**Kick-off: desktop robot arm kit for schools**

Technical schools want a robot arm that pupils build, wire and program themselves. We will supply a six-axis arm kit, with five joints and a claw, at 6,000 kits a year. We are a sheet-metal press shop. Any new tool must pay for itself within a year, and we have no assembly staff, so the kit leaves as loose parts in bags.

What it must do:

- Pick and place a 40 g block on the bench, 120 mm from the base's turning axis, through a 45-minute lesson. It must also hold that block for a few seconds with the arm stretched out level.
- Reach at least 330 mm from the shoulder axis to the claw tips.
- Turn at least 160° at each of the five joints.
- Grip blocks up to 45 mm wide without squeezing them out, and also thin card.
- Give a peak of 1.1 N m at every axis. Pupils will jam it, so the frame must stand that torque without bending.

What it must fit:

- The schools' supplies give 6 V and up to 20 A. Their control boards send 50 Hz pulses of 0.5 to 2.5 ms through three-pin headers of 2.54 mm pitch. The board lies directly behind the base.
- Benches have a wooden top that may take four screws. The base may cover 100 × 100 mm, leads excepted.
- The lockers take 550 mm of height with the arm upright. The built arm may weigh 1 kg.

Pupils build it with hand tools, and nothing may need a press or a soldering iron. It is taken apart and rebuilt every year. Use is indoors, dry, at 10 to 35 °C.

Factory cost should stay under 45 US dollars a kit, bought parts included. Where a choice is close, take the one with fewer different parts and tools.

## Design

**What 40 g at arm's length asks**

The boards' pulses and the 6 V supply point to a standard hobby servo: 55 g, 180° of travel, 1.1 N m at stall. Six stalled at 2.5 A draw 15 A, inside the supply's 20 A. For steady work I allow a third of stall, 0.37 N m.

The level arm is the hard case. I estimate the links at 75 g (upper arm), 123 g (forearm), 154 g (wrist) and 120 g (claw), with centres 52, 139, 229 and 301 mm from the shoulder, and the block at 363 mm. The sum is 0.107 kg m, or 1.05 N m. That leaves 5% below stall, so this can only be a hold of seconds. The same sum gives about 0.56 N m at the elbow and 0.22 at the wrist pitch. The waist carries no weight about its vertical axis.

A larger shoulder servo or a spring would ease this. Either adds cost, and the cost aim favours one servo bought six times. The only spring goes to the elbow, which would otherwise work above its steady torque all lesson. At the shoulder I keep the same type of servo, but the thin margin stays open.

**A servo at every joint**

The elbow servo could sit at the base and work through a rod. It would take 55 g away from 114 mm out, which saves only 0.06 N m at the shoulder. With 160° of travel, the rod would also end within 10° of its dead points, where its lever is sin 10° = 0.17 of the full one. Direct drive wins.

**One joint, built four times**

A bracket on the servo's horn alone would hang the arm's 5 N some 26 mm beside the output, a tilt of 0.13 N m, and every side knock would add to it. So each of the four main joints is held on both sides. The servo sits in a folded cradle, and a long U straddles it. One leg of the U is screwed to a 20 mm disc horn. The other turns on a 3 × 8 × 4 mm flanged ball bearing.

The cradle's farthest corner sweeps 41.4 mm about the axis. The U's web lies 50 mm away inside, or 44 mm over the longest screw end, so the cradle clears it by 2.6 mm. Two Us back to back make a 104 mm upper arm. Cradle, L bracket and U make a 99.5 mm forearm. Sharing one U makes the arm longer than the brief asks, and that costs shoulder torque. It saves a second set of dies.

The pivot is a set screw in a tapped hole in the cradle's wall. Only 2.5 mm lies between servo and wall, so no driver reaches a headed screw there. The set screw goes in from outside, after the U has slid over the fitted servo.

**The waist without a turntable**

A turntable needs a large ring bearing and its own plates. The same cradle and U, laid on their side, do the job. The level arm tilts the waist with about 1.1 N m. Servo boss and lower bearing stand 47 mm apart, so each takes 23 N. In the U this gives about 88 MPa at the web's holes.

The base is three equal channels: two back to back on the bench, and a third standing on one of them to hold the waist cradle. With the arm level and straight ahead, 0.51 kg has its centre about 175 mm beyond the base's edge. That is 0.88 N m, against 0.16 N m from base and waist. The arm must therefore be screwed down, through the four corner bores of the lower flanges. The bores above let the driver through.

**Wrist and claw**

Two cradles bolted back to back and crossed give pitch and roll. The claw stands on the roll horn alone. Held level with the block it loads that output with 0.09 N m, which I accept to save a fifth bearing.

Fingers that simply pivot would lean 15° each on a 45 mm block, close to the 17° friction angle at a friction of 0.3. They could squeeze it out. So each finger rides on a parallelogram with 31 mm cranks, and its face stays parallel. The servo turns one toothed sector, which drives its partner 1:1 on 30 mm centres. The cranks stop 23° short of the linkage's dead line.

At steady torque each jaw presses with 0.37 / (2 × 0.031) = 6 N when nearly shut. The block needs 0.39 / (2 × 0.3) = 0.65 N. The servo may be sent 6° past first touch, to take up play and still grip thin card.

The claw servo's 13 mm boss enters a 13.1 mm reamed hole in the palm, so the palm sets the gear centres and the ear screws don't. The pivots are plain 3 mm shanks in 3.05 mm reamed holes, with locknuts eased until they turn freely.

**Sheet, temper and dies**

The brackets beyond the shoulder weigh about 150 g in 2 mm aluminium. In 1 mm steel they would weigh 1.45 times as much. Those 67 g add about 0.1 N m and take the level arm past stall. Aluminium it is.

A kit holds 26 sheet pieces of ten kinds, or 156,000 pieces a year. That suits stamping better than laser and brake. Folded pieces are 6061-T4, bent over an inside radius of one sheet thickness and then aged to T6. The ageing is needed: I estimate 115 MPa in the cradle's tabs with the arm level, about where T4 starts to yield. Flat claw plates are stamped from 6061-T6. Holes close to a bend are drilled after folding, so that the bend can't pull them out of round.

The bearing seats are reamed to 8 H7 with a 0.3 mm lead-in and plugged for anodising, because the coating would eat up the clearance. Pupils push the bearings in by hand. One pattern, an 8 mm bore with four M3 clearance holes on a 14 mm circle, joins the arm's brackets.

**Leads**

Servo leads are 300 mm long. The four upper servos get extensions, three of 300 mm and one of 500 mm, so six keyed plugs arrive behind the base. Two spiral wraps hold the bundles. The tightest is the shoulder's own lead, whose longest way is estimated at 298 mm.

The kit also holds six adapter leads, 100 mm long and bought ready-made, each with a 3 A fuse in its red wire close to the board's end. Pupils plug one in between each servo plug and the board.

**Building it**

Pupils centre the servos, bush their ears and fit the horns of the five joints. The claw's horn goes on after the palm, since it can't pass the palm's hole. They bolt the two lower channels together, build the waist on the third and set it on top. Upper arm, forearm and wrist are each built on the table. The upper arm slides over the shoulder servo, the forearm into the upper arm and the wrist into the forearm. Then the pivot screw, shim, bearing and nut go in through the U's bore, and the horn screws follow. The claw comes last. Any servo comes out again by the reverse path.

**Check against the brief**

The model has neither the elbow spring called for below nor the six adapter leads.

- Lesson-long work at 120 mm: missed at the elbow. I estimate 0.35 N m at the shoulder and 0.38 at the elbow, rising to 0.42 while carrying, against 0.37. It needs pauses and a heat test. Before release a spring must be added across the elbow, to take at least 0.1 N m off its servo in these poses and leave it 0.32. Its rate, its anchors on upper arm and forearm, and a path clear of brackets and leads through the elbow's 180° have still to be worked out. The spring costs one more part type, and its few grams also load the level hold. The heat test must be run with the spring fitted, since it doesn't relieve the shoulder, which has only 5% to spare.
- Level hold: to be tested. On paper it takes 1.05 of 1.1 N m, for seconds only. Some 0.3 V lost on the way to the servo would use up that margin, so it needs the stronger servo called for under peak torque.
- Reach: met, 368 mm against 330.
- Travel: met, 180° at each joint against 160°. Nothing outside the servos stops brackets from colliding in some combined positions, so the control program must.
- Grip: met, 55 mm opening for 45 mm blocks, with parallel faces, closing to nothing.
- Peak torque: just missed. Each servo gives 1.1 N m with the full 6 V at its plug, but leads, plugs and fuses take some of that. Each 0.1 V lost costs about 0.02 N m, so the stall torque must be measured at every axis with the adapter leads fitted. Before release, a servo of the same size must be chosen that makes up this loss at 6 V and draws no more than 3 A, and the frame's stresses worked out again for it.
- Frame strength: met on paper, with 76 MPa in the L bracket, 88 in the U and an estimated 115 in the cradle's tabs, against about 240 for T6. The tabs, and the roll servo's output when a jammed claw tilts it, are to be tested.
- Supply and boards: met, 15 of 20 A at 6 V, with three-way plugs of 2.54 mm pitch and servos that take 50 Hz pulses. A shorted lead could draw the supply's full 20 A and burn, so each branch has a 3 A fuse, the rating of its plug, in its adapter lead. The six adapter leads add to the kit's cost. They also take a little of the voltage, so the level hold must be tested with them fitted.
- Lead length: to be tested on the first build. On paper the shoulder's lead has only 2 mm to spare.
- Base: met, 90 × 86.5 mm of 100 × 100. Upright height: met, 481 mm of 550.
- Mass: met, estimated at 785 g, or 845 g with the six adapter leads at about 10 g each, against 1 kg.
- Hand tools only: met. Screwdriver, hex key, spanner and pliers do it all, the bearings are pushed in by hand and the leads plug together.
- Dry rooms at 10 to 35 °C: not shown for the servos. The heat test must be run at 35 °C.
- Loose parts: met, nothing is joined at the factory. Yearly rebuild: to be tested, above all on the locknuts.
- Cost and payback of the dies: not costed. Both must be worked out from quotes before any die is ordered. One servo type, shared brackets, stamping and no turntable serve them.

There is no brake, so the arm sinks when power goes. The kit's instructions must tell pupils to lower it before switching off and to keep their hands from under it.

design.py (build123d, millimetres) builds the pieces and their assembly, and ends with product, the parts list, where each made piece names the folder of its shop programs. Its other words: bodies: what moves as one, the first standing still; joints: a tree, each at 0 in the pose drawn; loops: pins that close a linkage; couples: gears, screws, belts and cables; cables: drawn only; order: each copy with the way it comes from, and how far; show: about six seconds of the product at work; stands: false if it is held, hung or bolted down; mounted: what a wall, door or bench holds; in_place: wound, tied or threaded where it sits; yearly: how many are made in a year; spec: the ratings, loads, sizes and flows of such a product; drives: what moves each axis; tools: tool points with their payload. Part 1 of 2:

FILE: design.py
"""Desktop arm of folded aluminium brackets: five joints and a geared claw, each on a standard servo."""
import math

from build123d import *


WAIST_ANGLE = 3
UPPER_ARM_ANGLE = 103.5
FOREARM_ANGLE = 27
WRIST_ANGLE = 98
ROLL_ANGLE = 7
CRANK_ANGLE = 52  # both cranks, outward from the claw's axis: the sectors are meshed so that the jaws are symmetric

# Sheet and the joint pattern of the 25T disc horn, which every bracket shares
FOLDED_STOCK, HARD_STOCK = "aluminium 6061-T4", "aluminium 6061-T6"  # folded pieces are then aged to T6, 8 h at 175 deg C, but listed as their stock
SHEET = 2
BORE = 8
SCREW_CIRCLE = 14
M3 = 3
M3_PITCH = 0.5
CLEAR = 3.2
LEAD_IN = 0.3

# Standard-size servo; its origin is on the output's axis, under the ears
SERVO_LENGTH, SERVO_WIDTH = 40.7, 19.7
SERVO_OFFSET = 10.25  # output from the middle of the case
SERVO_BELOW = 27.4
SERVO_SHOULDER, SERVO_COVER, SERVO_PLINTH, SERVO_BOSS = 7.5, 10.5, 11.3, 12.5
SERVO_SEAMS = (-22, -4)
COVER_WIDTH, COVER_END, PLINTH_D, BOSS_D = 17, -25, 17, 13
MOTOR_CAP_X, MOTOR_CAP_TOP = -21.5, 9.3
GEAR_CAP_X, GEAR_CAP_D = -7.5, 10
LABEL_X, LABEL_LENGTH = -18.5, 11
EAR_SPAN, EAR_WIDTH, EAR_THICK = 54, 18.5, 2.5
EAR_PITCH, EAR_ROW, EAR_HOLE, EAR_SLIT = 48.5, 10, 4.4, 2.4
EAR_BUSH_BORE = 3.1  # a brass bush fills each ear hole: it centres the M3 screw and takes its clamping force
CASE_SCREW_PITCH, CASE_SCREW_ROW = 35.5, 14.5
CASE_SCREW_D, CASE_SCREW_LENGTH, CASE_SCREW_HEAD, CASE_SCREW_SINK = 2, 26, 3.6, 1.5
LEAD_HEIGHT, SLEEVE_LENGTH = -22, 5.5
SPLINE_TEETH, SPLINE_D, SPLINE_ROOT, SPLINE_PLAY = 25, 5.9, 5.4, 0.04
OUTPUT_TOP, OUTPUT_THREAD, OUTPUT_SEAT = 16.7, 6, 4

# Stock 25T disc horn; its origin is the middle of its outer face
HORN_D, HORN_DISC = 20, 3  # one diameter of thread for its M3 screws
HORN_HUB_D, HORN_HEIGHT = 9, 5.5
HORN_FLOOR = 1.8
HORN_EDGE = 0.3
HORN_RISE = OUTPUT_TOP + HORN_FLOOR

# Flanged ball bearing F693ZZ and its DIN 988 shim. Its ring, 8 -0.008, is pushed by hand into the U's 8 H7 seat, up to its flange
BEARING_WIDTH, FLANGE_D, FLANGE_THICK = 4, 9.5, 0.9
INNER_RING_D, SHIELD_D, SHIELD_SINK = 4.6, 6.8, 0.3
SHIM_D, SHIM = 6, 0.5
PIVOT_LENGTH, PIVOT_KEY = 10, 1.5  # an ISO 4026 screw, set into the cradle's wall from outside so that the U slides on over the fitted servo

# Long U bracket
FORK_SPAN, FORK_WIDTH = 52, 25
FORK_LEG = 52  # back of the web to the joint's axis
FORK_LEG_HOLES = (15.5, 33.5)
FORK_WEB_HOLE = 18.6

# Cradle; its origin is under the plate, between the two side patterns, with y toward the horn
AXIS_HEIGHT = 14.6  # leaves room for a screw's head or a full nut under the servo
CRADLE_LENGTH = 57
CRADLE_MIDDLE = -10.5  # the third pattern
TAB_Y = FORK_SPAN / 2 - HORN_RISE
TAB_INSIDE, TAB_HEIGHT = 20.7, 24
WALL_Y = -FORK_SPAN / 2 + SHIM + BEARING_WIDTH - FLANGE_THICK - SHEET
WALL_LENGTH, WALL_HEIGHT = 41, 25.5
WING_Y, WING_HOLE, TONGUE_Y = -16.5, 3.8, 13.5
RELIEF, CRADLE_CORNER = 2, 2.5

# Base channel
CHANNEL_LENGTH, CHANNEL_WIDTH, CHANNEL_FLANGE, CHANNEL_CORNER = 90, 29, 42, 5
CHANNEL_PITCH, CHANNEL_ROW, CHANNEL_EXTRA = 34.5, 30, 13.8

# L bracket: from its outer faces to the middle of each pattern
ANGLE_LONG = 27
ANGLE_SHORT = AXIS_HEIGHT + SHEET

# Claw; its origin is on the roll horn, with y toward the tips and z toward the gears
MODULE, GEAR_TEETH, SECTOR_TEETH, PRESSURE_ANGLE, BACKLASH = 1.5, 20, 8, 20, 0.2
GEAR_X, GEAR_Y = MODULE * GEAR_TEETH / 2, 24
GEAR_ROOT, GEAR_TIP = 12.5, 16.2
TOOTH_PITCH = 360 / GEAR_TEETH
FIRST_TOOTH = 67.5  # from the driven crank; the idler's lies half a pitch further
CRANK, CRANK_ROOT, CRANK_END = 31, 5.6, 4.7
GUIDE_X, GUIDE_Y = 5, 44
GUIDE_BAR, GUIDE_EYE = 3.8, 3.5
PALM_BOTTOM, PALM_TOP, PALM_NECK, PALM_HEAD = 3, 48, 8.5, 9
PALM_HIP, PALM_ARMPIT, PALM_SHOULDER = (-21, 22), 21.5, 23
PALM_HOLES = ((37, BORE), (13, 3.5))
PALM_PILOT = BOSS_D + 0.1  # takes the servo's boss, and so sets the gears' centre distance
FRAME_END, FRAME_WIDTH = 53, 15
WINDOW_FROM, WINDOW_TO, WINDOW_WIDTH = 25, 46, 7.6
KNUCKLE, FINGER_HEEL = 4.8, 4.3
FINGER_INSIDE, FINGER_OUTSIDE, FINGER_LENGTH, FINGER_TIP = -2, 3.2, 33, 6
JAW_X, JAW_FROM, JAW_RAMP = -6.5, 24, 3.5  # shut, the jaws leave 3.4 between the knuckles; the pivots' play takes 1.3 of it
SERRATIONS, SERRATION_DEPTH = 6, 0.4
TIP_HOLE = (-1.7, 27.5)
FOOT_SHEET, FOOT_WIDTH, FOOT_HEIGHT, FOOT_CORNER = 1.5, 18, 11, 2
FOOT_HOLE_PITCH, FOOT_HOLE_HEIGHT = 10, 7
FOOT_WINDOW = 6.4  # room for the horn's centre screw
STANDOFF, NUT_FLATS = 9, 5.5  # lets the servo's boss 1 deep into the palm
SPACER_D, WASHER_D, WASHER = 6, 7, 0.5  # in the claw, nylon lies between all plates that turn on each other
PIVOT_HOLE = 3.05  # reamed, to run on a screw's plain 3 h9 shank
GUIDE_SCREW, IDLER_SCREW, CRANK_SCREW = 16, 14, 12
GUIDE_SHANK, IDLER_SHANK, CRANK_SHANK = 11, 9, 6  # the plain part, which ends just short of the locknut
PIVOT_PLAY = 0.1  # each locknut is eased by a fifth of a turn
JAW_OPENING = 55
PALM_FACE = SHEET / 2
CLAW_SERVO_Z = -PALM_FACE - STANDOFF - EAR_THICK
GEAR_Z = CLAW_SERVO_Z + HORN_RISE
FINGER_Z = GEAR_Z - WASHER  # face of the front layer, close behind the crank
REAR_GUIDE_Z = -PALM_FACE - WASHER - SHEET
CRANK_TOUCH = math.degrees(math.asin((-JAW_X - GUIDE_X) / CRANK))
SQUEEZE = 6  # degrees that the servo is sent on after the jaws touch: 1.6 take up the play of pivots and teeth, the rest make the grip
CRANK_SHUT = CRANK_TOUCH - SQUEEZE
CRANK_OPEN = math.degrees(math.asin((JAW_OPENING / 2 - JAW_X - GUIDE_X) / CRANK))

# ISO 7045 pan head, and ISO 4032 and 10511 nuts, all M3
HEAD_D, HEAD_HEIGHT = 5.6, 2.4
WRIST_SCREW, LOW_HEAD_D, LOW_HEAD_HEIGHT = 7, 5.5, 2  # fills a full nut between the two wrist servos
NUT_HEIGHT, LOCKNUT_HEIGHT = 2.4, 4

# Flat three-wire leads, their JR servo plugs and the spiral wrap
WIRE = 1.3
WIRE_COLOURS = ("#4a2418 plastic", "#c8201a plastic", "#f06a14 plastic")  # ground, supply, signal
PLUG_LENGTH, PLUG_WIDTH, PLUG_THICK, PLUG_PITCH, PLUG_KEY = 14, 7.9, 2.7, 2.54, 0.6
SOCKET_LENGTH, SOCKET_WALL, SOCKET_PLAY, SOCKET_DEPTH = 20, 0.6, 0.1, 9  # of an extension lead
PIN, PIN_LENGTH = 0.64, 5.5
WRAP_D, WRAP_WALL, WRAP_PITCH, WRAP_GAP = 8, 0.6, 10, 0.4
BASE_WRAP_LENGTH = 60
EXTENSION, LONG_EXTENSION = 300, 500
ARM_WRAP_STRAIGHT, ARM_WRAP_RADIUS, ARM_WRAP_TURN = 32, 38, 87

ON_BASE = (Align.CENTER, Align.CENTER, Align.MIN)
HANGING = (Align.CENTER, Align.CENTER, Align.MAX)
FROM_EDGE = (Align.CENTER, Align.MIN)
THROUGH = 100
X, Y, Z = Vector(1, 0, 0), Vector(0, 1, 0), Vector(0, 0, 1)
PATTERN = [(SCREW_CIRCLE / 2, 0), (0, SCREW_CIRCLE / 2), (-SCREW_CIRCLE / 2, 0), (0, -SCREW_CIRCLE / 2)]
EAR_HOLES = [(-SERVO_OFFSET + end * EAR_PITCH / 2, side * EAR_ROW / 2) for end in (1, -1) for side in (1, -1)]
CASE_HOLES = [(-SERVO_OFFSET + end * CASE_SCREW_PITCH / 2, side * CASE_SCREW_ROW / 2) for end in (1, -1) for side in (1, -1)]
CRADLE_PATTERNS = [(-SERVO_OFFSET, 0), (SERVO_OFFSET, 0), (0, CRADLE_MIDDLE)]
CHANNEL_PATTERNS = (-CHANNEL_PITCH, 0, CHANNEL_PITCH)
FRAME_HOLES = [(GEAR_X - x, GEAR_Y - y) for x, y in EAR_HOLES]
PALM_PIVOTS = [(-GEAR_X, GEAR_Y), (GUIDE_X, GUIDE_Y), (-GUIDE_X, GUIDE_Y)]
HEEL = (GEAR_X - GUIDE_X, GEAR_Y - GUIDE_Y)  # the finger's crank pin, from its guide pin


def polar(radius, angle):
    return Vector(radius, 0).rotate(Axis.Z, angle)


def near(shapes, *points):
    """The one of shapes that lies nearest to each point."""
    return [shapes.sort_by_distance(point)[0] for point in points]


def joint_pattern(centres, bore=BORE):
    """A bore and four screw holes at each centre."""
    with BuildSketch(mode=Mode.PRIVATE) as holes:
        with Locations(*centres):
            Circle(bore / 2)
            with Locations(*PATTERN):
                Circle(CLEAR / 2)
    return holes.sketch


def angle_section(base, height, sheet=SHEET):
    """Sheet folded once over a radius of its thickness, with its outer corner at the origin."""
    with BuildSketch(mode=Mode.PRIVATE) as section:
        Polygon((0, 0), (base, 0), (base, sheet), (sheet, sheet), (sheet, height), (0, height), align=None)
        fillet(near(section.vertices(), (0, 0)), 2 * sheet)
        fillet(near(section.vertices(), (sheet, sheet)), sheet)
    return section.sketch


def u_section(width, height):
    """Sheet folded twice, with the back of its web on the x axis."""
    with BuildSketch(mode=Mode.PRIVATE) as section:
        with Locations((-width / 2, 0)):
            add(angle_section(width / 2, height))
        mirror(about=Plane.YZ)
    return section.sketch


def tangents(a, radius_a, b, radius_b):
    """The corners of the band that joins two circles."""
    a, b = Vector(a), Vector(b)
    turn = math.degrees(math.acos((radius_a - radius_b) / (b - a).length))
    left, right = ((b - a).normalized().rotate(Axis.Z, way * turn) for way in (1, -1))
    return [a + right * radius_a, b + right * radius_b, b + left * radius_b, a + left * radius_a]


def spline_points(play=0):
    """The 25-tooth servo spline."""
    return [polar(((SPLINE_ROOT if k % 2 else SPLINE_D) + play) / 2, 180 * k / SPLINE_TEETH) for k in range(2 * SPLINE_TEETH)]


def make_base_channel():
    with BuildPart() as channel:
        with BuildSketch(Plane.XZ):
            add(u_section(CHANNEL_WIDTH, CHANNEL_FLANGE))
        extrude(amount=CHANNEL_LENGTH / 2, both=True)
        fillet(channel.edges().filter_by(Axis.X).group_by(Axis.Z)[-1], CHANNEL_CORNER)
        with BuildSketch(Plane.YZ):
            add(joint_pattern([(y, CHANNEL_ROW) for y in CHANNEL_PATTERNS]))
            with Locations((0, CHANNEL_ROW + SCREW_CIRCLE / 2)), GridLocations(2 * CHANNEL_EXTRA, 0, 2, 1):
                Circle(CLEAR / 2)
        extrude(amount=THROUGH, both=True, mode=Mode.SUBTRACT)
        with BuildSketch():
            add(joint_pattern([(0, y) for y in CHANNEL_PATTERNS]))
        extrude(amount=SHEET, mode=Mode.SUBTRACT)
    return channel.part


def cradle_plate():
    """The cradle's flat floor, between the bends of its wall and its tabs."""
    wall, tab = WALL_Y + 2 * SHEET, TAB_Y - 2 * SHEET
    with BuildSketch(mode=Mode.PRIVATE) as plate:
        with Locations((0, wall)):
            Rectangle(WALL_LENGTH, WING_Y - wall, align=FROM_EDGE)
        with Locations((0, WING_Y)):
            Rectangle(CRADLE_LENGTH, tab - WING_Y, align=FROM_EDGE)
            Rectangle(2 * (TAB_INSIDE - RELIEF), TONGUE_Y - WING_Y, align=FROM_EDGE)
        corners = [(s * x, y) for s in (1, -1) for x, y in ((CRADLE_LENGTH / 2, WING_Y), (TAB_INSIDE - RELIEF, TONGUE_Y))]
        fillet(near(plate.vertices(), *corners), CRADLE_CORNER)
        fillet(near(plate.vertices(), (WALL_LENGTH / 2, WING_Y), (-WALL_LENGTH / 2, WING_Y)), SHEET / 2)
        with Locations((0, tab)), GridLocations(2 * TAB_INSIDE - RELIEF, 0, 2, 1):
            Circle(RELIEF / 2, mode=Mode.SUBTRACT)
        add(joint_pattern(CRADLE_PATTERNS), mode=Mode.SUBTRACT)
        with Locations((0, CRADLE_MIDDLE + EAR_ROW / 2)), GridLocations(EAR_PITCH, EAR_ROW, 2, 2):
            Circle(WING_HOLE / 2, mode=Mode.SUBTRACT)
    return plate.sketch


def make_cradle():
    with BuildPart() as cradle:
        extrude(cradle_plate(), amount=SHEET)
        with BuildSketch(Plane((0, WALL_Y, 0), x_dir=(0, 1, 0), z_dir=(1, 0, 0))):  # wall
            add(angle_section(2 * SHEET + 1, WALL_HEIGHT))
        extrude(amount=WALL_LENGTH / 2, both=True)
        for x in (CRADLE_LENGTH / 2, -TAB_INSIDE):  # tabs
            with BuildSketch(Plane((x, TAB_Y, 0), x_dir=(0, -1, 0), z_dir=(-1, 0, 0))):
                add(angle_section(2 * SHEET + 1, TAB_HEIGHT))
            extrude(amount=CRADLE_LENGTH / 2 - TAB_INSIDE)
        fillet(cradle.edges().filter_by(Axis.Y).filter_by_position(Axis.Z, TAB_HEIGHT - 1, WALL_HEIGHT + 1), CRADLE_CORNER)
        with BuildSketch(Plane.XZ):  # pivot holes, tapped M3, each with a joint pattern's four
            add(joint_pattern([(s * SERVO_OFFSET, AXIS_HEIGHT) for s in (1, -1)], bore=M3))
            with Locations((0, AXIS_HEIGHT)), GridLocations(EAR_PITCH, EAR_ROW, 2, 2):  # ear holes of a standard servo
                Circle(CLEAR / 2)
        extrude(amount=THROUGH, both=True, mode=Mode.SUBTRACT)
    return cradle.part


def make_long_u():
    with BuildPart() as fork:
        with BuildSketch(Plane.YZ):
            add(u_section(FORK_SPAN + 2 * SHEET, FORK_LEG + FORK_WIDTH))
        extrude(amount=FORK_WIDTH / 2, both=True)
        with BuildSketch(Plane.XZ):  # legs; either bore seats an F693ZZ bearing
            SlotCenterToCenter(2 * FORK_LEG, FORK_WIDTH, rotation=90)
            add(joint_pattern([(0, FORK_LEG)]), mode=Mode.SUBTRACT)
            with Locations(*[(0, z) for z in FORK_LEG_HOLES]):
                Circle(CLEAR / 2, mode=Mode.SUBTRACT)
        extrude(amount=THROUGH, both=True, mode=Mode.INTERSECT)
        with BuildSketch():
            add(joint_pattern([(0, 0)]))
            with GridLocations(0, 2 * FORK_WEB_HOLE, 1, 2):
                Circle(CLEAR / 2)
        extrude(amount=SHEET, mode=Mode.SUBTRACT)
        seats = fork.edges().filter_by(GeomType.CIRCLE).filter_by(lambda edge: abs(edge.radius - BORE / 2) < 0.01).group_by(Axis.Y)
        chamfer(seats[0] + seats[-1], LEAD_IN)
    return fork.part


def make_l_bracket():
    with BuildPart() as bracket:
        with BuildSketch(Plane.XZ):
            add(angle_section(ANGLE_LONG + FORK_WIDTH, ANGLE_SHORT + FORK_WIDTH))
        extrude(amount=FORK_WIDTH / 2, both=True)
        with BuildSketch():
            SlotCenterToCenter(2 * ANGLE_LONG, FORK_WIDTH)
            add(joint_pattern([(ANGLE_LONG, 0)]), mode=Mode.SUBTRACT)
        extrude(amount=THROUGH, both=True, mode=Mode.INTERSECT)
        with BuildSketch(Plane.YZ):
            SlotCenterToCenter(2 * ANGLE_SHORT, FORK_WIDTH, rotation=90)
            add(joint_pattern([(0, ANGLE_SHORT)]), mode=Mode.SUBTRACT)
        extrude(amount=THROUGH, both=True, mode=Mode.INTERSECT)
    return bracket.part


def make_claw_foot():
    with BuildPart() as foot:
        with BuildSketch(Plane.XZ):
            add(angle_section(HORN_D / 2, FOOT_HEIGHT, FOOT_SHEET))
        extrude(amount=FOOT_WIDTH / 2, both=True)
        fillet(foot.edges().filter_by(Axis.X).group_by(Axis.Z)[-1], FOOT_CORNER)
        with BuildSketch(), Locations((-PALM_FACE, 0)):  # the sole follows the horn's rim
            Circle(HORN_D / 2)
            with Locations(PATTERN[0]):
                Circle(CLEAR / 2, mode=Mode.SUBTRACT)
        extrude(amount=THROUGH, mode=Mode.INTERSECT)
        with BuildSketch(Plane.YZ), Locations((0, FOOT_HOLE_HEIGHT)), GridLocations(FOOT_HOLE_PITCH, 0, 2, 1):
            Circle(CLEAR / 2)
        extrude(amount=FOOT_SHEET, mode=Mode.SUBTRACT)
        Box(2 * FOOT_SHEET, FOOT_WINDOW, 2 * FOOT_SHEET, align=(Align.MIN, Align.CENTER, Align.MIN), mode=Mode.SUBTRACT)
    return foot.part


def make_palm():
    low, high = GEAR_Y - FRAME_WIDTH / 2, GEAR_Y + FRAME_WIDTH / 2
    with BuildPart() as palm:
        with BuildSketch() as outline:
            Polygon((-PALM_NECK, PALM_BOTTOM), (PALM_NECK, PALM_BOTTOM), (PALM_ARMPIT, low), (FRAME_END, low), (FRAME_END, high),
                    (PALM_SHOULDER, high), (PALM_HEAD, PALM_TOP), (-PALM_HEAD, PALM_TOP), PALM_HIP, align=None)
            hip = near(outline.vertices(), PALM_HIP)
            fillet([v for v in outline.vertices() if v not in hip], SHEET)
            fillet(near(outline.vertices(), PALM_HIP), 3 * SHEET)
            with Locations(((WINDOW_FROM + WINDOW_TO) / 2, GEAR_Y)):
                RectangleRounded(WINDOW_TO - WINDOW_FROM, WINDOW_WIDTH, SHEET / 2, mode=Mode.SUBTRACT)
        extrude(amount=SHEET)
        with Locations((GEAR_X, GEAR_Y)):
            Hole(PALM_PILOT / 2)
        for y, d in PALM_HOLES:
            with Locations((0, y)):
                Hole(d / 2)
        with Locations(*PALM_PIVOTS):
            Hole(PIVOT_HOLE / 2)
        with Locations(*[(s * FOOT_HOLE_PITCH / 2, FOOT_HOLE_HEIGHT) for s in (1, -1)], *FRAME_HOLES):
            Hole(CLEAR / 2)
    return palm.part


def tooth():
    """One involute tooth on the x axis, with radial flanks under the base circle."""
    pressure = math.radians(PRESSURE_ANGLE)
    base = GEAR_X * math.cos(pressure)

    def flank(radius, side):
        roll = math.acos(min(base / radius, 1))
        half = (math.pi * MODULE - BACKLASH) / (4 * GEAR_X) + math.tan(pressure) - pressure - math.tan(roll) + roll
        return polar(radius, side * math.degrees(half))

    with BuildSketch(mode=Mode.PRIVATE) as face:
        with BuildLine():
            Polyline(flank(base, 1), flank(GEAR_ROOT - 1, 1), flank(GEAR_ROOT - 1, -1), flank(base, -1))
            for side in (1, -1):
                ThreePointArc(flank(base, side), flank(GEAR_X, side), flank(GEAR_TIP, side))
            Line(flank(GEAR_TIP, 1), flank(GEAR_TIP, -1))
        make_face()
    return face.sketch


def sector(first_tooth, way, bore):
    """A gear sector with its crank along y; the teeth run on from first_tooth, the way round that is given."""
    with BuildPart() as gear:
        with BuildSketch():
            Circle(GEAR_ROOT)
            Polygon(*tangents((0, 0), CRANK_ROOT, (0, CRANK), CRANK_END), align=None)
            with Locations((0, CRANK)):
                Circle(CRANK_END)
            with Locations(*[Rot(0, 0, 90 + way * (first_tooth + k * TOOTH_PITCH)) for k in range(SECTOR_TEETH)]):
                add(tooth())
        extrude(amount=SHEET)
        Hole(bore / 2)
        with Locations((0, CRANK)):
            Hole(PIVOT_HOLE / 2)
        with Locations(*PATTERN[1::2]):
            Hole(CLEAR / 2)
    return gear.part


def make_driven_sector():
    return sector(FIRST_TOOTH, 1, BORE)


def make_idler_sector():
    return sector(FIRST_TOOTH + TOOTH_PITCH / 2, -1, PIVOT_HOLE)


def make_guide_link():
    with BuildPart() as link:
        with BuildSketch() as outline:
            Rectangle(GUIDE_BAR, CRANK, align=FROM_EDGE)
            with Locations((0, 0), (0, CRANK)):
                Circle(GUIDE_EYE)
            fillet([v for v in outline.vertices() if abs(abs(v.X) - GUIDE_BAR / 2) < 0.01], SHEET)
        extrude(amount=SHEET)
        with Locations((0, 0), (0, CRANK)):
            Hole(PIVOT_HOLE / 2)
    return link.part


def make_finger_plate():
    inner, heel_in, heel_out, outer = tangents((0, 0), KNUCKLE, HEEL, FINGER_HEEL)
    bend = outer + (outer - heel_out) * ((FINGER_OUTSIDE - outer.X) / (outer.X - heel_out.X))
    step = (FINGER_LENGTH - JAW_FROM) / (2 * SERRATIONS)
    jaw = [(JAW_X + SERRATION_DEPTH * (1 - k % 2), FINGER_LENGTH - k * step) for k in range(2 * SERRATIONS + 1)]
    with BuildPart() as finger:
        with BuildSketch() as outline:
            Polygon(inner, heel_in, heel_out, bend, (FINGER_OUTSIDE, FINGER_LENGTH), *jaw, (FINGER_INSIDE, JAW_FROM - JAW_RAMP), (FINGER_INSIDE, 0), align=None)
            fillet(near(outline.vertices(), bend, (FINGER_OUTSIDE, FINGER_LENGTH)), FINGER_TIP)
            Circle(KNUCKLE)
            with Locations(HEEL):
                Circle(FINGER_HEEL)
            fillet(near(outline.vertices(), (FINGER_INSIDE, KNUCKLE), (FINGER_INSIDE, JAW_FROM - JAW_RAMP)), SHEET)
        extrude(amount=SHEET)
        with Locations((0, 0), HEEL):
            Hole(PIVOT_HOLE / 2)
        with Locations(TIP_HOLE):
            Hole(CLEAR / 2)
    return finger.part


def make_disc_horn():
    with BuildPart() as horn:
        with BuildSketch(Plane.XZ) as profile:
            Polygon((CLEAR / 2, 0), (CLEAR / 2, -HORN_HEIGHT), (HORN_HUB_D / 2, -HORN_HEIGHT), (HORN_HUB_D / 2, -HORN_DISC), (HORN_D / 2, -HORN_DISC), (HORN_D / 2, 0), align=None)
            chamfer(near(profile.vertices(), (HORN_D / 2, 0), (HORN_D / 2, -HORN_DISC), (HORN_HUB_D / 2, -HORN_HEIGHT)), HORN_EDGE)
        revolve(axis=Axis.Z)
        with BuildSketch(Plane.XY.offset(-HORN_HEIGHT)):  # socket for the 25T spline
            Polygon(*spline_points(SPLINE_PLAY), align=None)
        extrude(amount=HORN_HEIGHT - HORN_FLOOR, mode=Mode.SUBTRACT)
        with Locations((0, 0, -HORN_HEIGHT)):  # lead-in
            Cone(SPLINE_ROOT / 2 + HORN_EDGE, SPLINE_ROOT / 2, HORN_EDGE, align=ON_BASE, mode=Mode.SUBTRACT)
        with Locations(*PATTERN):
            Hole(M3 / 2)
    return horn.part


def make_servo_case():
    front = SERVO_LENGTH / 2 - SERVO_OFFSET
    with BuildPart() as case:
        with BuildSketch(Plane.XY.offset(-SERVO_BELOW)), Locations((-SERVO_OFFSET, 0)):
            RectangleRounded(SERVO_LENGTH, SERVO_WIDTH, 1.2)
        extrude(amount=SERVO_BELOW + SERVO_SHOULDER)
        chamfer(case.edges().group_by(Axis.Z)[0] + case.edges().group_by(Axis.Z)[-1], 0.5)
        for z in SERVO_SEAMS:  # between floor, middle and gear cover
            with BuildSketch(Plane.XY.offset(z)), Locations((-SERVO_OFFSET, 0)):
                Rectangle(SERVO_LENGTH + 1, SERVO_WIDTH + 1)
                RectangleRounded(SERVO_LENGTH - 0.5, SERVO_WIDTH - 0.5, 1, mode=Mode.SUBTRACT)
            extrude(amount=0.3, mode=Mode.SUBTRACT)
        with BuildSketch():  # ears, their holes open to the ends
            with Locations((-SERVO_OFFSET, 0)):
                RectangleRounded(EAR_SPAN, EAR_WIDTH, 1.5)
                with GridLocations(EAR_SPAN, EAR_ROW, 2, 2):
                    Rectangle(EAR_SPAN - EAR_PITCH, EAR_SLIT, mode=Mode.SUBTRACT)
            with Locations(*EAR_HOLES):
                Circle(EAR_HOLE / 2, mode=Mode.SUBTRACT)
        extrude(amount=EAR_THICK)
        with BuildSketch(Plane.XZ), Locations((-SERVO_OFFSET, EAR_THICK)):  # a rib on each ear
            Polygon((-EAR_SPAN / 2 + 1, 0), (EAR_SPAN / 2 - 1, 0), (SERVO_LENGTH / 2, 2), (-SERVO_LENGTH / 2, 2), align=None)
        extrude(amount=0.7, both=True)
        with Locations((COVER_END / 2, 0, SERVO_SHOULDER)):  # raised cover over the gears
            Box(-COVER_END, COVER_WIDTH, SERVO_COVER - SERVO_SHOULDER, align=ON_BASE)
        with Locations((LABEL_X, 0, SERVO_COVER)):  # label recess
            Box(LABEL_LENGTH, COVER_WIDTH - 2, 0.2, align=HANGING, mode=Mode.SUBTRACT)
        for x, d, top in ((MOTOR_CAP_X, COVER_WIDTH - 1, MOTOR_CAP_TOP), (GEAR_CAP_X, GEAR_CAP_D, SERVO_PLINTH), (0, PLINTH_D + 1, SERVO_PLINTH), (0, BOSS_D, SERVO_BOSS)):
            with Locations((x, 0, SERVO_SHOULDER)):  # round caps over the pinion, the middle gears and the output
                Cylinder(d / 2, top - SERVO_SHOULDER, align=ON_BASE)
        chamfer(case.edges().group_by(Axis.Z)[-1], LEAD_IN)
        with Locations((0, 0, SERVO_BOSS)):
            Hole(SPLINE_D / 2 + 0.05, OUTPUT_SEAT)
        with BuildSketch(Plane.YZ.offset(front - 1)), Locations((0, LEAD_HEIGHT)):  # sleeve of the lead
            RectangleRounded(7, 4.2, 1)
        with BuildSketch(Plane.YZ.offset(front + SLEEVE_LENGTH)), Locations((0, LEAD_HEIGHT)):
            RectangleRounded(5.6, 3, 1)
        loft()
        with BuildSketch(Plane.XY.offset(-SERVO_BELOW)), Locations((-SERVO_OFFSET, 0)):  # open corners for the case screws' heads
            with GridLocations(SERVO_LENGTH, SERVO_WIDTH, 2, 2):
                side = SERVO_LENGTH - CASE_SCREW_PITCH + CASE_SCREW_HEAD + 0.4
                RectangleRounded(side, side, CASE_SCREW_HEAD / 2)
        extrude(amount=CASE_SCREW_SINK, mode=Mode.SUBTRACT)
        with Locations(*[(x, y, -SERVO_BELOW) for x, y in CASE_HOLES]):
            Cylinder(CASE_SCREW_D / 2, CASE_SCREW_LENGTH + 3, align=ON_BASE, mode=Mode.SUBTRACT)
    return case.part


def make_servo_output():
    with BuildPart() as output:
        with Locations((0, 0, SERVO_BOSS - OUTPUT_SEAT)):
            Cylinder(SPLINE_D / 2, OUTPUT_SEAT, align=ON_BASE)
        with BuildSketch(Plane.XY.offset(SERVO_BOSS)):
            Polygon(*spline_points(-0.01), align=None)
        extrude(amount=OUTPUT_TOP - SERVO_BOSS)
        with Locations((0, 0, OUTPUT_TOP)):
            Hole(M3 / 2, OUTPUT_THREAD)
    return output.part


def make_screw(length, d=M3, head_d=HEAD_D, head=HEAD_HEIGHT):
    with BuildPart() as screw:
        Cylinder(head_d / 2, head, align=ON_BASE)
        fillet(screw.edges().group_by(Axis.Z)[-1], head * 0.55)
        Cylinder(d / 2, length, align=HANGING)
        chamfer(screw.edges().group_by(Axis.Z)[0], d * 0.12)
        with Locations((0, 0, head)):
            for turn in (0, 90):
                Box(d, d / 4, head * 0.6, rotation=(0, 0, turn), align=HANGING, mode=Mode.SUBTRACT)
    return screw.part


def make_pivot_screw():
    with BuildPart() as screw:
        Cylinder(M3 / 2, PIVOT_LENGTH, align=HANGING)
        chamfer(screw.edges().filter_by(GeomType.CIRCLE), M3 * 0.12)
        with BuildSketch():
            RegularPolygon(PIVOT_KEY / 2, 6, major_radius=False)
        extrude(amount=-PIVOT_KEY, mode=Mode.SUBTRACT)
    return screw.part


def make_nut(height, collar=0):
    with BuildPart() as nut:
        Cylinder(NUT_FLATS * 0.59, height, align=ON_BASE)
        chamfer(nut.edges().filter_by(GeomType.CIRCLE), NUT_FLATS * 0.08)
        with BuildSketch():
            RegularPolygon(NUT_FLATS / 2, 6, major_radius=False)
        extrude(amount=height, mode=Mode.INTERSECT)
        if collar:
            Cylinder(NUT_FLATS / 2 - 0.15, collar, align=ON_BASE)
            fillet(nut.edges().group_by(Axis.Z)[-1], 0.4)
        Hole(M3 / 2)
    return nut.part


def make_ring(bore, outside, height):
    with BuildPart() as ring:
        Cylinder(outside / 2, height, align=ON_BASE)
        Hole(bore / 2)
    return ring.part


def make_bearing_outer_ring():
    with BuildPart() as ring:
        Cylinder(BORE / 2, BEARING_WIDTH, align=ON_BASE)
        chamfer(ring.edges().group_by(Axis.Z)[0], SHIELD_SINK)
        with Locations((0, 0, BEARING_WIDTH)):
            Cylinder(FLANGE_D / 2, FLANGE_THICK, align=HANGING)
        with Locations((0, 0, 0), (0, 0, BEARING_WIDTH)):
            Cylinder(SHIELD_D / 2, 2 * SHIELD_SINK, mode=Mode.SUBTRACT)
        Hole(INNER_RING_D / 2 + 0.03)
    return ring.part


def make_plug():
    with BuildPart() as plug:
        Box(PLUG_LENGTH, PLUG_WIDTH, PLUG_THICK, align=(Align.MIN, Align.CENTER, Align.CENTER))
        chamfer(plug.edges().filter_by(Axis.X).group_by(Axis.Z)[0], PLUG_KEY)  # the key
        with Locations((PLUG_LENGTH - 5, 0, PLUG_THICK / 2)), GridLocations(0, PLUG_PITCH, 1, 3):  # latch windows
            Box(2.5, 1.5, 0.5, align=HANGING, mode=Mode.SUBTRACT)
        with Locations((PLUG_LENGTH, 0, 0)), GridLocations(0, PLUG_PITCH, 1, 3):  # sockets for 0.64 mm square pins
            Box(2 * PIN_LENGTH + 1, PIN, PIN, mode=Mode.SUBTRACT)
    return plug.part


def make_socket():
    """The shrouded end of an extension lead, in the frame of the plug that it holds."""
    with BuildPart() as socket:
        with BuildSketch(Plane.YZ.offset(PLUG_LENGTH - SOCKET_DEPTH)):
            RectangleRounded(PLUG_WIDTH + 2 * (SOCKET_PLAY + SOCKET_WALL), PLUG_THICK + 2 * (SOCKET_PLAY + SOCKET_WALL), SOCKET_WALL)
        extrude(amount=SOCKET_LENGTH)
        with BuildSketch(Plane.YZ.offset(PLUG_LENGTH)) as pocket:  # keyed as the plug is
            Rectangle(PLUG_WIDTH + 2 * SOCKET_PLAY, PLUG_THICK + 2 * SOCKET_PLAY)
            chamfer(pocket.vertices().group_by(Axis.Y)[0], PLUG_KEY)
        extrude(amount=-SOCKET_DEPTH, mode=Mode.SUBTRACT)
        with BuildSketch(Plane.YZ.offset(PLUG_LENGTH)), GridLocations(PLUG_PITCH, 0, 3, 1):
            Rectangle(PIN, PIN)
        extrude(amount=-PIN_LENGTH)
    return socket.part


def wrap_path(straight, radius=0, turn=0):
    with BuildLine(mode=Mode.PRIVATE) as path:
        Line((0, 0), (straight, 0))
        if turn:
            JernArc((straight, 0), (1, 0), radius, turn)
    return path.wire()


def make_spiral_wrap(path):
    slant = math.degrees(math.atan(WRAP_PITCH / 2 / (WRAP_D - WRAP_WALL)))
    with BuildPart() as wrap:
        with BuildSketch(Plane.YZ):
            Circle(WRAP_D / 2)
            Circle(WRAP_D / 2 - WRAP_WALL, mode=Mode.SUBTRACT)
        sweep(path=path)
        for k in range(1, int(2 * path.length / WRAP_PITCH)):  # the slit, half a turn at a time
            along, side = k * WRAP_PITCH / 2 / path.length, (-1) ** k
            with Locations(frame(path @ along, path % along, Z) * Rot(0, 0, side * slant) * Pos(0, 0, side * WRAP_D / 2)):
                Box(WRAP_GAP, 2 * WRAP_D, WRAP_D - WRAP_GAP, mode=Mode.SUBTRACT)
    return wrap.part


def frame(origin, x, z):
    return Location(Plane(origin, x_dir=x, z_dir=z))


def spot(place, *point):
    return [round(v, 3) for v in (place * Pos(*point)).position]


def way(place, *direction):
    return [round(v, 5) for v in (place * Pos(*direction)).position - place.position]


def screws(place, holes=PATTERN):
    return [place * Pos(x, y) for x, y in holes]


def nuts(heads, grip):
    return [head * Pos(0, 0, -grip) * Rot(180, 0, 0) for head in heads]


# The chain. A link's frame has x along the link and y along its pitch axes.
CHANNELS = [frame((0, 0, CHANNEL_WIDTH / 2), Z, X), frame((0, 0, CHANNEL_WIDTH / 2), Z, -X), Pos(-CHANNEL_ROW, 0, CHANNEL_WIDTH)]
WAIST_CRADLE = CHANNELS[2] * frame((CHANNEL_WIDTH / 2, 0, CHANNEL_ROW - CRADLE_MIDDLE), Y, X)
WAIST = Pos(*spot(WAIST_CRADLE, -SERVO_OFFSET, 0, AXIS_HEIGHT)) * Rot(0, 0, WAIST_ANGLE)
SHOULDER_CRADLE = WAIST * frame((0, CRADLE_MIDDLE, FORK_SPAN / 2 + SHEET), -X, Z)
UPPER_ARM = WAIST * Pos(SERVO_OFFSET, CRADLE_MIDDLE, FORK_SPAN / 2 + SHEET + AXIS_HEIGHT) * Rot(0, -UPPER_ARM_ANGLE, 0)
FOREARM = UPPER_ARM * Pos(2 * FORK_LEG, 0, 0) * Rot(0, UPPER_ARM_ANGLE - FOREARM_ANGLE, 0)
FOREARM_WEB = 2 * SERVO_OFFSET + ANGLE_LONG
L_BRACKET = FOREARM * frame((FOREARM_WEB, 0, -ANGLE_SHORT), -X, Z)
WRIST = FOREARM * Pos(FOREARM_WEB + FORK_LEG, 0, 0) * Rot(0, FOREARM_ANGLE - WRIST_ANGLE, 0)
CRADLES = [WAIST_CRADLE, SHOULDER_CRADLE, FOREARM * frame((SERVO_OFFSET, 0, -AXIS_HEIGHT), -X, Z),
           WRIST * frame((SERVO_OFFSET, 0, AXIS_HEIGHT), -X, -Z), WRIST * frame((2 * SERVO_OFFSET - CRADLE_MIDDLE, 0, AXIS_HEIGHT), -Y, Z)]
OUTPUT_ENDS = (-1, -1, 1, 1, 1)  # the end of each cradle at which its servo's output lies
SERVOS = [cradle * frame((end * SERVO_OFFSET, TAB_Y, AXIS_HEIGHT), X * end, Y) for cradle, end in zip(CRADLES, OUTPUT_ENDS)]
PIVOTS = [cradle * frame((end * SERVO_OFFSET, WALL_Y, AXIS_HEIGHT), X, -Y) for cradle, end in zip(CRADLES[:4], OUTPUT_ENDS)]
FORKS = [WAIST * frame((FORK_LEG, 0, 0), -Y, -X), UPPER_ARM * frame((FORK_LEG, 0, 0), -Z, -X),
         UPPER_ARM * frame((FORK_LEG, 0, 0), Z, X), FOREARM * frame((FOREARM_WEB, 0, 0), -Z, X)]
ROLL = SERVOS[4] * Pos(0, 0, HORN_RISE) * Rot(0, 0, ROLL_ANGLE)

# The claw: the driven side first, then the idler's
CLAW = ROLL * frame((0, 0, 0), Y, X)
FEET = [ROLL * Rot(0, 0, turn) * Pos(PALM_FACE, 0, 0) for turn in (0, 180)]
SERVOS.append(CLAW * frame((GEAR_X, GEAR_Y, CLAW_SERVO_Z), -X, Z))
SIDES = (1, -1)
SECTORS = [CLAW * Pos(s * GEAR_X, GEAR_Y, 0) * Rot(0, 0, -s * CRANK_ANGLE) for s in SIDES]
GUIDES = [CLAW * Pos(s * GUIDE_X, GUIDE_Y, 0) * Rot(0, 0, -s * CRANK_ANGLE) for s in SIDES]
CRANK_PINS = [place * Pos(0, CRANK, 0) for place in SECTORS]
KNUCKLES = [place * Pos(0, CRANK, 0) * Rot(0, 0, s * CRANK_ANGLE) for place, s in zip(GUIDES, SIDES)]
FINGERS = [place * Pos(0, 0, FINGER_Z - SHEET) * Rot(0, 90 - 90 * s, 0) * Pos(0, 0, z) for place, s in zip(KNUCKLES, SIDES) for z in (0, -SHEET)]
GUIDE_PINS = [*GUIDES, *KNUCKLES]
HORNS = [*(fork * frame((0, FORK_SPAN / 2, FORK_LEG), Z, Y) for fork in FORKS), ROLL, SECTORS[0] * Pos(0, 0, GEAR_Z)]
POSTS = [CLAW * Pos(x, y, -PALM_FACE - STANDOFF) for x, y in FRAME_HOLES[:3]]  # the hole nearest the finger stays empty

# Screws, each placed under its head
EAR_SCREWS = [screw for servo in SERVOS[:5] for screw in screws(servo * Pos(0, 0, EAR_THICK), EAR_HOLES)]
EAR_BUSHES = [*(screw * Pos(0, 0, -EAR_THICK) for screw in EAR_SCREWS), *(post * Pos(0, 0, -EAR_THICK) for post in POSTS)]
CASE_SCREWS = [servo * Pos(x, y, CASE_SCREW_SINK - SERVO_BELOW) * Rot(180, 0, 0) for servo in SERVOS for x, y in CASE_HOLES]
CHANNEL_ENDS = (-CHANNEL_PITCH, CHANNEL_PITCH)
FRAME_SCREWS = [*(screw for y in CHANNEL_ENDS for screw in screws(CHANNELS[1] * Pos(0, y, SHEET), PATTERN[1::2])),
                *(screw for y in CHANNEL_ENDS for screw in screws(CHANNELS[2] * Pos(0, y, SHEET), PATTERN[::2])),
                *screws(WAIST_CRADLE * Pos(0, CRADLE_MIDDLE, SHEET)), *screws(FORKS[1] * Pos(0, 0, SHEET))]
FOREARM_SCREWS = [*screws(FORKS[3] * Pos(0, 0, -SHEET) * Rot(180, 0, 0)), *screws(CRADLES[2] * Pos(-SERVO_OFFSET, 0, SHEET))]
WRIST_SCREWS = screws(CRADLES[3] * Pos(-SERVO_OFFSET, 0, SHEET + WASHER))
WAIST_SCREWS = screws(HORNS[0] * Pos(0, 0, 2 * SHEET))
HORN_SCREWS = [*(screw for horn in HORNS[1:4] for screw in screws(horn * Pos(0, 0, SHEET))), *screws(ROLL * Pos(0, 0, FOOT_SHEET), PATTERN[::2])]
SECTOR_SCREWS = screws(HORNS[5] * Pos(0, 0, SHEET), PATTERN[1::2])
PIVOT_SCREWS = [pivot * Pos(0, 0, PIVOT_LENGTH - SHEET) for pivot in PIVOTS]
FOOT_SCREWS = [CLAW * Pos(s * FOOT_HOLE_PITCH / 2, FOOT_HOLE_HEIGHT, -PALM_FACE - FOOT_SHEET) * Rot(180, 0, 0) for s in SIDES]
POST_SCREWS = [*(post * Pos(0, 0, STANDOFF + SHEET) for post in POSTS), *nuts(POSTS, EAR_THICK)]
TIP_SCREWS = [place * Pos(s * TIP_HOLE[0], TIP_HOLE[1], FINGER_Z) for place, s in zip(KNUCKLES, SIDES)]
PIN_HEAD = Pos(0, 0, GEAR_Z + SHEET + PIVOT_PLAY / 2)
GUIDE_SCREWS, CRANK_SCREWS = ([pin * PIN_HEAD for pin in pins] for pins in (GUIDE_PINS, CRANK_PINS))
LOCKNUTS = [pin * Pos(0, 0, back - PIVOT_PLAY / 2) * Rot(180, 0, 0)
            for pins, back in ((GUIDE_PINS, REAR_GUIDE_Z), (CRANK_PINS, FINGER_Z - 2 * SHEET), (SECTORS[1:], -PALM_FACE - WASHER)) for pin in pins]
WASHERS = [pin * Pos(0, 0, z) for pins, z in ((GUIDES, -PALM_FACE - WASHER), (KNUCKLES, FINGER_Z), (CRANK_PINS, FINGER_Z), (SECTORS[1:], -PALM_FACE - WASHER)) for pin in pins]

# Wraps and plugs. Plug-1 to Plug-6 end the servos' own leads, and Plug-7 to Plug-10 the extensions of Plug-3 to Plug-6.
BASE_WRAP, BASE_WRAP_PATH = Pos(-23, -36, 68) * Rot(0, 0, 101) * Rot(0, 27, 0), wrap_path(BASE_WRAP_LENGTH)
ARM_WRAP, ARM_WRAP_PATH = frame((58, 20, 241), -X, -Y), wrap_path(ARM_WRAP_STRAIGHT, ARM_WRAP_RADIUS, ARM_WRAP_TURN)
LYING = [Pos(-60, 101, PLUG_THICK / 2) * Rot(0, 0, 112), *(Pos(-38 + 11 * k, 66, PLUG_THICK / 2) * Rot(0, 0, 90) for k in range(5))]
COUPLINGS = [Pos(22, -25, 83) * Rot(0, 0, -68),  # the elbow's plug hangs before the waist
             *(frame((x, 20, 192), -Z, X) for x in (-17, -12, -7))]  # behind the upper arm
PLUGS = [LYING[0], LYING[2], *COUPLINGS, LYING[1], *LYING[3:]]

if __name__ == "__main__":
    channel, cradle, long_u, horn, foot = make_base_channel(), make_cradle(), make_long_u(), make_disc_horn(), make_claw_foot()
    guide_link, finger_plate = make_guide_link(), make_finger_plate()
    servo_case, servo_output = make_servo_case(), make_servo_output()
    case_screw = make_screw(CASE_SCREW_LENGTH, CASE_SCREW_D, CASE_SCREW_HEAD, CASE_SCREW_SINK)
    m3 = {length: make_screw(length) for length in (5, 6, 8, 10, CRANK_SCREW, IDLER_SCREW, GUIDE_SCREW)}
    wrist_screw = make_screw(WRIST_SCREW, M3, LOW_HEAD_D, LOW_HEAD_HEIGHT)
    pivot_screw, nut, locknut, standoff = make_pivot_screw(), make_nut(NUT_HEIGHT), make_nut(NUT_HEIGHT, LOCKNUT_HEIGHT), make_nut(STANDOFF)
    outer_ring, inner_ring, shim = make_bearing_outer_ring(), make_ring(M3, INNER_RING_D, BEARING_WIDTH), make_ring(M3, SHIM_D, SHIM)
    long_spacer, short_spacer = make_ring(CLEAR, SPACER_D, GEAR_Z - PALM_FACE), make_ring(CLEAR, SPACER_D, FINGER_Z - 3 * SHEET - REAR_GUIDE_Z)
    washer, ear_bush, plug, socket = make_ring(CLEAR, WASHER_D, WASHER), make_ring(EAR_BUSH_BORE, EAR_HOLE, EAR_THICK), make_plug(), make_socket()
    assembly = Compound(children=[
        *[place * channel for place in CHANNELS],  # Base channel
        *[place * cradle for place in CRADLES],  # Cradle
        *[place * long_u for place in FORKS],  # Long U
        L_BRACKET * make_l_bracket(),  # L bracket-1
        *[place * horn for place in HORNS],  # Disc horn
        *[place * foot for place in FEET],  # Claw foot
        CLAW * Pos(0, 0, -PALM_FACE) * make_palm(),  # Palm-1
        SECTORS[0] * Pos(0, 0, GEAR_Z) * make_driven_sector(),  # Driven sector-1
        SECTORS[1] * Pos(0, 0, GEAR_Z) * make_idler_sector(),  # Idler sector-1
        *[place * Pos(0, 0, z) * guide_link for place in GUIDES for z in (GEAR_Z, REAR_GUIDE_Z)],  # Guide link
        *[place * finger_plate for place in FINGERS],  # Finger plate
        *[place * servo_case for place in SERVOS],  # Servo case
        *[place * Pos(0, 0, -HORN_RISE) * servo_output for place in HORNS],  # Servo output
        *[place * case_screw for place in CASE_SCREWS],  # Servo case screw
        *[place * pivot_screw for place in PIVOT_SCREWS],  # Pivot screw
        *[place * shim for place in PIVOTS],  # Shim
        *[place * Pos(0, 0, SHIM) * inner_ring for place in PIVOTS],  # Bearing inner ring
        *[place * Pos(0, 0, SHIM) * outer_ring for place in PIVOTS],  # Bearing outer ring
        *[place * Pos(0, 0, SHIM + BEARING_WIDTH) * nut for place in PIVOTS],  # Pivot nut
        *[place * ear_bush for place in EAR_BUSHES],  # Ear bush
        *[place * m3[10] for place in EAR_SCREWS],  # Ear screw
        *[place * Rot(0, 0, 90) * nut for place in nuts(EAR_SCREWS, EAR_THICK + SHEET)],  # Ear nut
        *[place * m3[8] for place in FRAME_SCREWS],  # Frame screw
        *[place * nut for place in nuts(FRAME_SCREWS, 2 * SHEET)],  # Frame nut
        *[place * m3[10] for place in FOREARM_SCREWS],  # Forearm screw
        *[place * nut for place in nuts(FOREARM_SCREWS, 2 * SHEET)],  # Forearm nut
        *[place * wrist_screw for place in WRIST_SCREWS],  # Wrist screw
        *[place * Pos(0, 0, -WASHER) * washer for place in WRIST_SCREWS],  # Wrist washer
        *[place * nut for place in nuts(WRIST_SCREWS, WASHER + 2 * SHEET)],  # Wrist nut
        *[place * m3[6] for place in HORNS[:5]],  # Centre screw
        *[place * m3[8] for place in WAIST_SCREWS],  # Waist screw
        *[place * m3[5] for place in HORN_SCREWS],  # Horn screw
        *[place * m3[5] for place in SECTOR_SCREWS],  # Sector screw
        HORNS[5] * m3[6],  # Claw centre screw-1
        *[place * m3[8] for place in FOOT_SCREWS],  # Foot screw
        *[place * nut for place in nuts(FOOT_SCREWS, SHEET + 2 * FOOT_SHEET)],  # Foot nut
        *[place * standoff for place in POSTS],  # Standoff
        *[place * m3[6] for place in POST_SCREWS],  # Standoff screw
        *[place * m3[8] for place in TIP_SCREWS],  # Tip screw
        *[place * nut for place in nuts(TIP_SCREWS, 2 * SHEET)],  # Tip nut
        *[place * m3[GUIDE_SCREW] for place in GUIDE_SCREWS],  # Guide screw

        *[place * m3[CRANK_SCREW] for place in CRANK_SCREWS],  # Crank screw
        SECTORS[1] * PIN_HEAD * m3[IDLER_SCREW],  # Idler screw-1
        *[place * locknut for place in LOCKNUTS],  # Locknut
        *[place * Pos(0, 0, PALM_FACE) * long_spacer for place in (*GUIDES, SECTORS[1])],  # Long spacer
        *[place * Pos(0, 0, REAR_GUIDE_Z + SHEET) * short_spacer for place in KNUCKLES],  # Short spacer
        *[place * washer for place in WASHERS],  # Washer
        BASE_WRAP * make_spiral_wrap(BASE_WRAP_PATH),  # Base wrap-1
        ARM_WRAP * make_spiral_wrap(ARM_WRAP_PATH),  # Arm wrap-1
        *[place * plug for place in PLUGS],  # Plug
        *[place * socket for place in (COUPLINGS[0], *COUPLINGS[2:])],  # Socket
        COUPLINGS[1] * socket,  # Long socket-1
    ])


def copies(piece, *numbers):
    return [f"{piece}-{n}" for n in numbers]


def four(piece, k):
    """The k-th set of four copies."""
    return copies(piece, *range(4 * k - 3, 4 * k + 1))


def servo(k):
    return [f"Servo case-{k}", *four("Servo case screw", k)]


def cradled(k):
    """Cradle k with its servo and all that is fast to them."""
    pivot = [f"{piece}-{k}" for piece in ("Pivot screw", "Shim", "Bearing inner ring", "Pivot nut")] if k <= len(PIVOTS) else []
    return [f"Cradle-{k}", *servo(k), *four("Ear bush", k), *four("Ear screw", k), *four("Ear nut", k), *pivot]


def output(k):
    return [f"Servo output-{k}", f"Disc horn-{k}", f"Centre screw-{k}" if k <= len(CRADLES) else "Claw centre screw-1"]


def bolts(kind, *sets):
    return [copy for k in sets for copy in four(f"{kind} screw", k) + four(f"{kind} nut", k)]


def hinge(name, on, moves, place, axis, span=None):
    return {"name": name, "type": "hinge", "on": on, "moves": moves, "at": spot(place, 0, 0, 0), "axis": way(place, *axis), **({"range": span} if span else {})}


def put(names, place, *moves):
    """A step of the order; the moves lead from the piece's seat outward, in the frame of place."""
    names = [names] if isinstance(names, str) else names
    if len(moves) > 1:
        return {"put": names, "path": [way(place, *move) for move in moves]}
    return {"put": names, "from": way(place, *moves[0].normalized()), "travel": moves[0].length}


def bolt_up(kind, k, heads, screw_moves=(Z * 60,), nut_moves=(-Z * 60,)):
    return [put(four(f"{kind} screw", k), heads[4 * k - 1], *screw_moves), put(four(f"{kind} nut", k), heads[4 * k - 1], *nut_moves)]


def servo_steps(k):
    """Servo k takes its bushes and horn, and is screwed into the open cradle before a U covers its ears. A gripper holds each nut from the cradle's open side."""
    place, opening = SERVOS[k - 1], -Y * OUTPUT_ENDS[k - 1]
    return [{"group": f"servo {k}", "steps": [{"put": [*servo(k), f"Servo output-{k}"]}, put(four("Ear bush", k), place, Z * 30), put(f"Disc horn-{k}", HORNS[k - 1], Z * 10)]},
            put(f"@servo {k}", CRADLES[k - 1], Z * 60), put(four("Ear screw", k), place, Z * 60),
            *(put(nut, place, -Z * 6, opening * 22) for nut in four("Ear nut", k)[::OUTPUT_ENDS[k - 1]])]


def pivot_steps(k):
    """Through the U's bore: the pivot screw until it is flush inside the wall, then shim, bearing and nut."""
    return [put(names, PIVOTS[k - 1], Z * 40) for names in (f"Pivot screw-{k}", f"Shim-{k}", [f"Bearing inner ring-{k}", f"Bearing outer ring-{k}"], f"Pivot nut-{k}")]


def horn_steps(k):
    return [put(f"Centre screw-{k}", HORNS[k - 1], Z * 40), put(four("Horn screw", k - 1), HORNS[k - 1], Z * 40)]


def on(body, *points, flat=None):
    """Points of a lead's way that move with one body; flat points across it there, toward the brown wire."""
    return [(body, Vector(point), None, flat) for point in points]


def wrapped(body, place, path, layer, flat=Z):
    """The way through a wrap, for one of the leads that lie flat on each other, with their brown wires toward flat."""
    steps = [place * frame(path @ (k / 8), path % (k / 8), Z) for k in range(9)]
    return [(body, Vector(spot(step, 0, layer * WIRE, 0)), Vector(way(step, *X)), Vector(way(step, *flat))) for step in steps]


def slack(x):
    """An open bow behind the base, clear of the waist's sweep, which an extension lead gives up as the waist turns."""
    return on("base", (x, 50, 84), (x, 64, 62), (x, 62, 40), (x, 53, 23), (x, 51, 9), (x, 58, 2))


def lead(k, body, route, plug_body="base"):
    """The three wires to plug k from its servo or socket: side by side, twisting evenly between the places that hold them flat. Brown is on +y of every plug and socket."""
    starts = [*(case * Pos(SERVO_LENGTH / 2 - SERVO_OFFSET + SLEEVE_LENGTH, 0, LEAD_HEIGHT) for case in SERVOS),
              *(coupling * Pos(PLUG_LENGTH - SOCKET_DEPTH + SOCKET_LENGTH, 0, 0) for coupling in COUPLINGS)]
    first, last = ((name, end.position, Vector(way(end, *X)), Vector(way(end, *Y))) for name, end in ((body, starts[k - 1]), (plug_body, PLUGS[k - 1])))
    bodies, points, given, flats = zip(first, *route, last)
    ahead = [heading or ((points[i + 1] - points[i]).normalized() + (points[i] - points[i - 1]).normalized()).normalized() for i, heading in enumerate(given)]
    across, held = [flats[0]], 0
    for i in range(1, len(points)):
        across.append((across[-1] - (ahead[i - 1] + ahead[i]) * (across[-1].dot(ahead[i]) / (1 + ahead[i - 1].dot(ahead[i])))).normalized())
        if flats[i]:
            twist = math.degrees(math.atan2(across[i].cross(flats[i]).dot(ahead[i]), across[i].dot(flats[i])))
            for j in range(held + 1, i + 1):
                across[j] = across[j].rotate(Axis((0, 0, 0), ahead[j]), twist * (j - held) / (i - held))
            held = i
    pitches = [WIRE] * (len(points) - 1) + [PLUG_PITCH]
    return [{"d": WIRE, "finish": colour,
             "through": [[name, [round(v, 2) for v in point + side * pitch * wire], [round(v, 3) for v in heading]]
                         for name, point, heading, side, pitch in zip(bodies, points, ahead, across, pitches)]}
            for wire, colour in zip((1, 0, -1), WIRE_COLOURS)]


def made(folder, material=FOLDED_STOCK):
    return {"folder": folder, "material": material, "finish": "anodised aluminium"}


def bought(name, finish="nickel", **more):
    return {"bought": name, "finish": finish, "material": "steel", **more}


def thread(start, end, at=(0, 0), d=M3, pitch=M3_PITCH, male=False):
    return {"male": male, "d": d, "pitch": pitch, "from": [*at, start], "to": [*at, end]}


def half_threaded(length, plain, grams):
    return bought(f"pan head screw M3 x {length}, cross recess, plain shank 3 h9 x {plain}, nickel-plated steel", grams=grams, threads=[thread(-plain, -length, male=True)])


SERVO = "hobby servo MG996R, standard 55 g, metal gears, 180 deg, 1.1 N m at 6 V"
BEARING = "flanged ball bearing F693ZZ, 3 x 8 x 4"
SERVO_TRAVEL, SERVO_STALL, SERVO_SPEED = 180, 1.1, 350  # the speed is without load
SERVO_STEADY = round(SERVO_STALL / 3, 2)
ELBOW_FOLD = -135  # the forearm's limit, from the upper arm's line
WRIST_FOLD = -109  # from the forearm's line
CLAW_RANGE = [round(CRANK_SHUT - CRANK_ANGLE, 1), round(CRANK_OPEN - CRANK_ANGLE, 1)]
AXES = ("waist", "shoulder", "elbow", "wrist pitch", "wrist roll", "claw")
PICK = {"shoulder": -10, "elbow": -45, "wrist pitch": -133}  # claw plumb over the bench, about 120 from the waist's axis
CARRY = {"shoulder": 0, "elbow": -28, "wrist pitch": -160}


def travel(low):
    return [low, low + SERVO_TRAVEL]


product = {
    "name": "Six-servo desktop arm with a geared claw",
    "yearly": 6000,
    "pieces": {
        "Base channel": made("base_channel"), "Long U": made("long_u"), "L bracket": made("l_bracket"),
        "Cradle": {**made("cradle"), "threads": [{**thread(0, 0), "from": [x, WALL_Y, AXIS_HEIGHT], "to": [x, WALL_Y + SHEET, AXIS_HEIGHT]} for x in (-SERVO_OFFSET, SERVO_OFFSET)]},
        "Claw foot": made("claw_foot"), "Palm": made("palm", HARD_STOCK), "Driven sector": made("driven_sector", HARD_STOCK), "Idler sector": made("idler_sector", HARD_STOCK),
        "Guide link": made("guide_link", HARD_STOCK), "Finger plate": made("finger_plate", HARD_STOCK),
        "Disc horn": bought("servo disc horn 25T, 20 mm, 4 x M3 on 14, aluminium", "anodised aluminium", material=HARD_STOCK, grams=2.5,
                            threads=[thread(0, -HORN_DISC, at) for at in PATTERN]),
        "Servo case": bought(SERVO, "black plastic", material="pa6, glass-filled", grams=51.4),
        "Servo output": bought(SERVO, "brass", material="brass", grams=1.2, threads=[thread(OUTPUT_TOP, OUTPUT_TOP - OUTPUT_THREAD)]),
        "Servo case screw": bought(SERVO, grams=0.6),
        "Bearing inner ring": bought(BEARING, "steel", material="bearing steel 100Cr6", grams=0.3),
        "Bearing outer ring": bought(BEARING, "steel", material="bearing steel 100Cr6", grams=0.65),
        "Shim": bought("shim ring 3 x 6 x 0.5, steel, DIN 988", "steel", grams=0.08),
        "Ear bush": bought("spacer bush M3 x 2.5, bore 3.1, outside 4.4, brass", "brass", material="brass", grams=0.16),
        "Standoff": bought("hexagon standoff M3 x 9, female-female, 5.5 across flats, nickel-plated brass", material="brass", grams=1.6,
                           threads=[thread(0, STANDOFF / 2), thread(STANDOFF, STANDOFF / 2)]),
        "Long spacer": bought("round spacer M3 x 5, bore 3.2, outside 6, nylon", "natural white nylon", material="pa6", grams=0.12),
        "Short spacer": bought("round spacer M3 x 3, bore 3.2, outside 6, nylon", "natural white nylon", material="pa6", grams=0.07),
        "Washer": {"bought": "NYLON M3"},
        # Every screw in a horn or a servo's output, and each pivot screw and its nut, goes in with medium threadlocker
        "Sector screw": bought("ISO7045 M3x5", "blackened steel"),
        "Claw centre screw": bought("ISO7045 M3x6", "blackened steel"),
        "Pivot screw": bought(f"ISO4026 M3x{PIVOT_LENGTH}"),
        "Wrist screw": bought("pan head screw M3 x 7, cross recess, head 5.5 x 2, nickel-plated steel", grams=0.6, threads=[thread(0, -WRIST_SCREW, male=True)]),
        "Wrist washer": bought("ISO7089 M3"),
        **{f"{kind} screw": bought(f"ISO7045 M3x{length}") for kind, length in (
            ("Horn", 5), ("Centre", 6), ("Standoff", 6), ("Frame", 8), ("Waist", 8), ("Foot", 8), ("Tip", 8),
            ("Ear", 10), ("Forearm", 10))},
        "Guide screw": half_threaded(GUIDE_SCREW, GUIDE_SHANK, 1.2),
        "Idler screw": half_threaded(IDLER_SCREW, IDLER_SHANK, 1.1),
        "Crank screw": half_threaded(CRANK_SCREW, CRANK_SHANK, 1),
        **{f"{kind} nut": bought("ISO4032 M3") for kind in ("Ear", "Frame", "Forearm", "Wrist", "Pivot", "Foot", "Tip")},
        "Locknut": bought("ISO10511 M3"),
        "Base wrap": bought("spiral cable wrap 8 mm, polyethylene, cut to 60", "clear", material="LDPE", grams=0.7, flexible=True),
        "Arm wrap": bought("spiral cable wrap 8 mm, polyethylene, cut to 90", "clear", material="LDPE", grams=1.1, flexible=True),
        "Plug": bought("JR servo plug, 3-way, 2.54 mm, keyed, 3 A, with its lead", "black plastic", material="PA6", grams=3),
        **{name: bought(f"JR servo socket, 3-way, 2.54 mm, keyed, 3 A, on a {length} mm extension lead", "black plastic", material="PA6", grams=0.7)
           for name, length in (("Socket", EXTENSION), ("Long socket", LONG_EXTENSION))},
    },
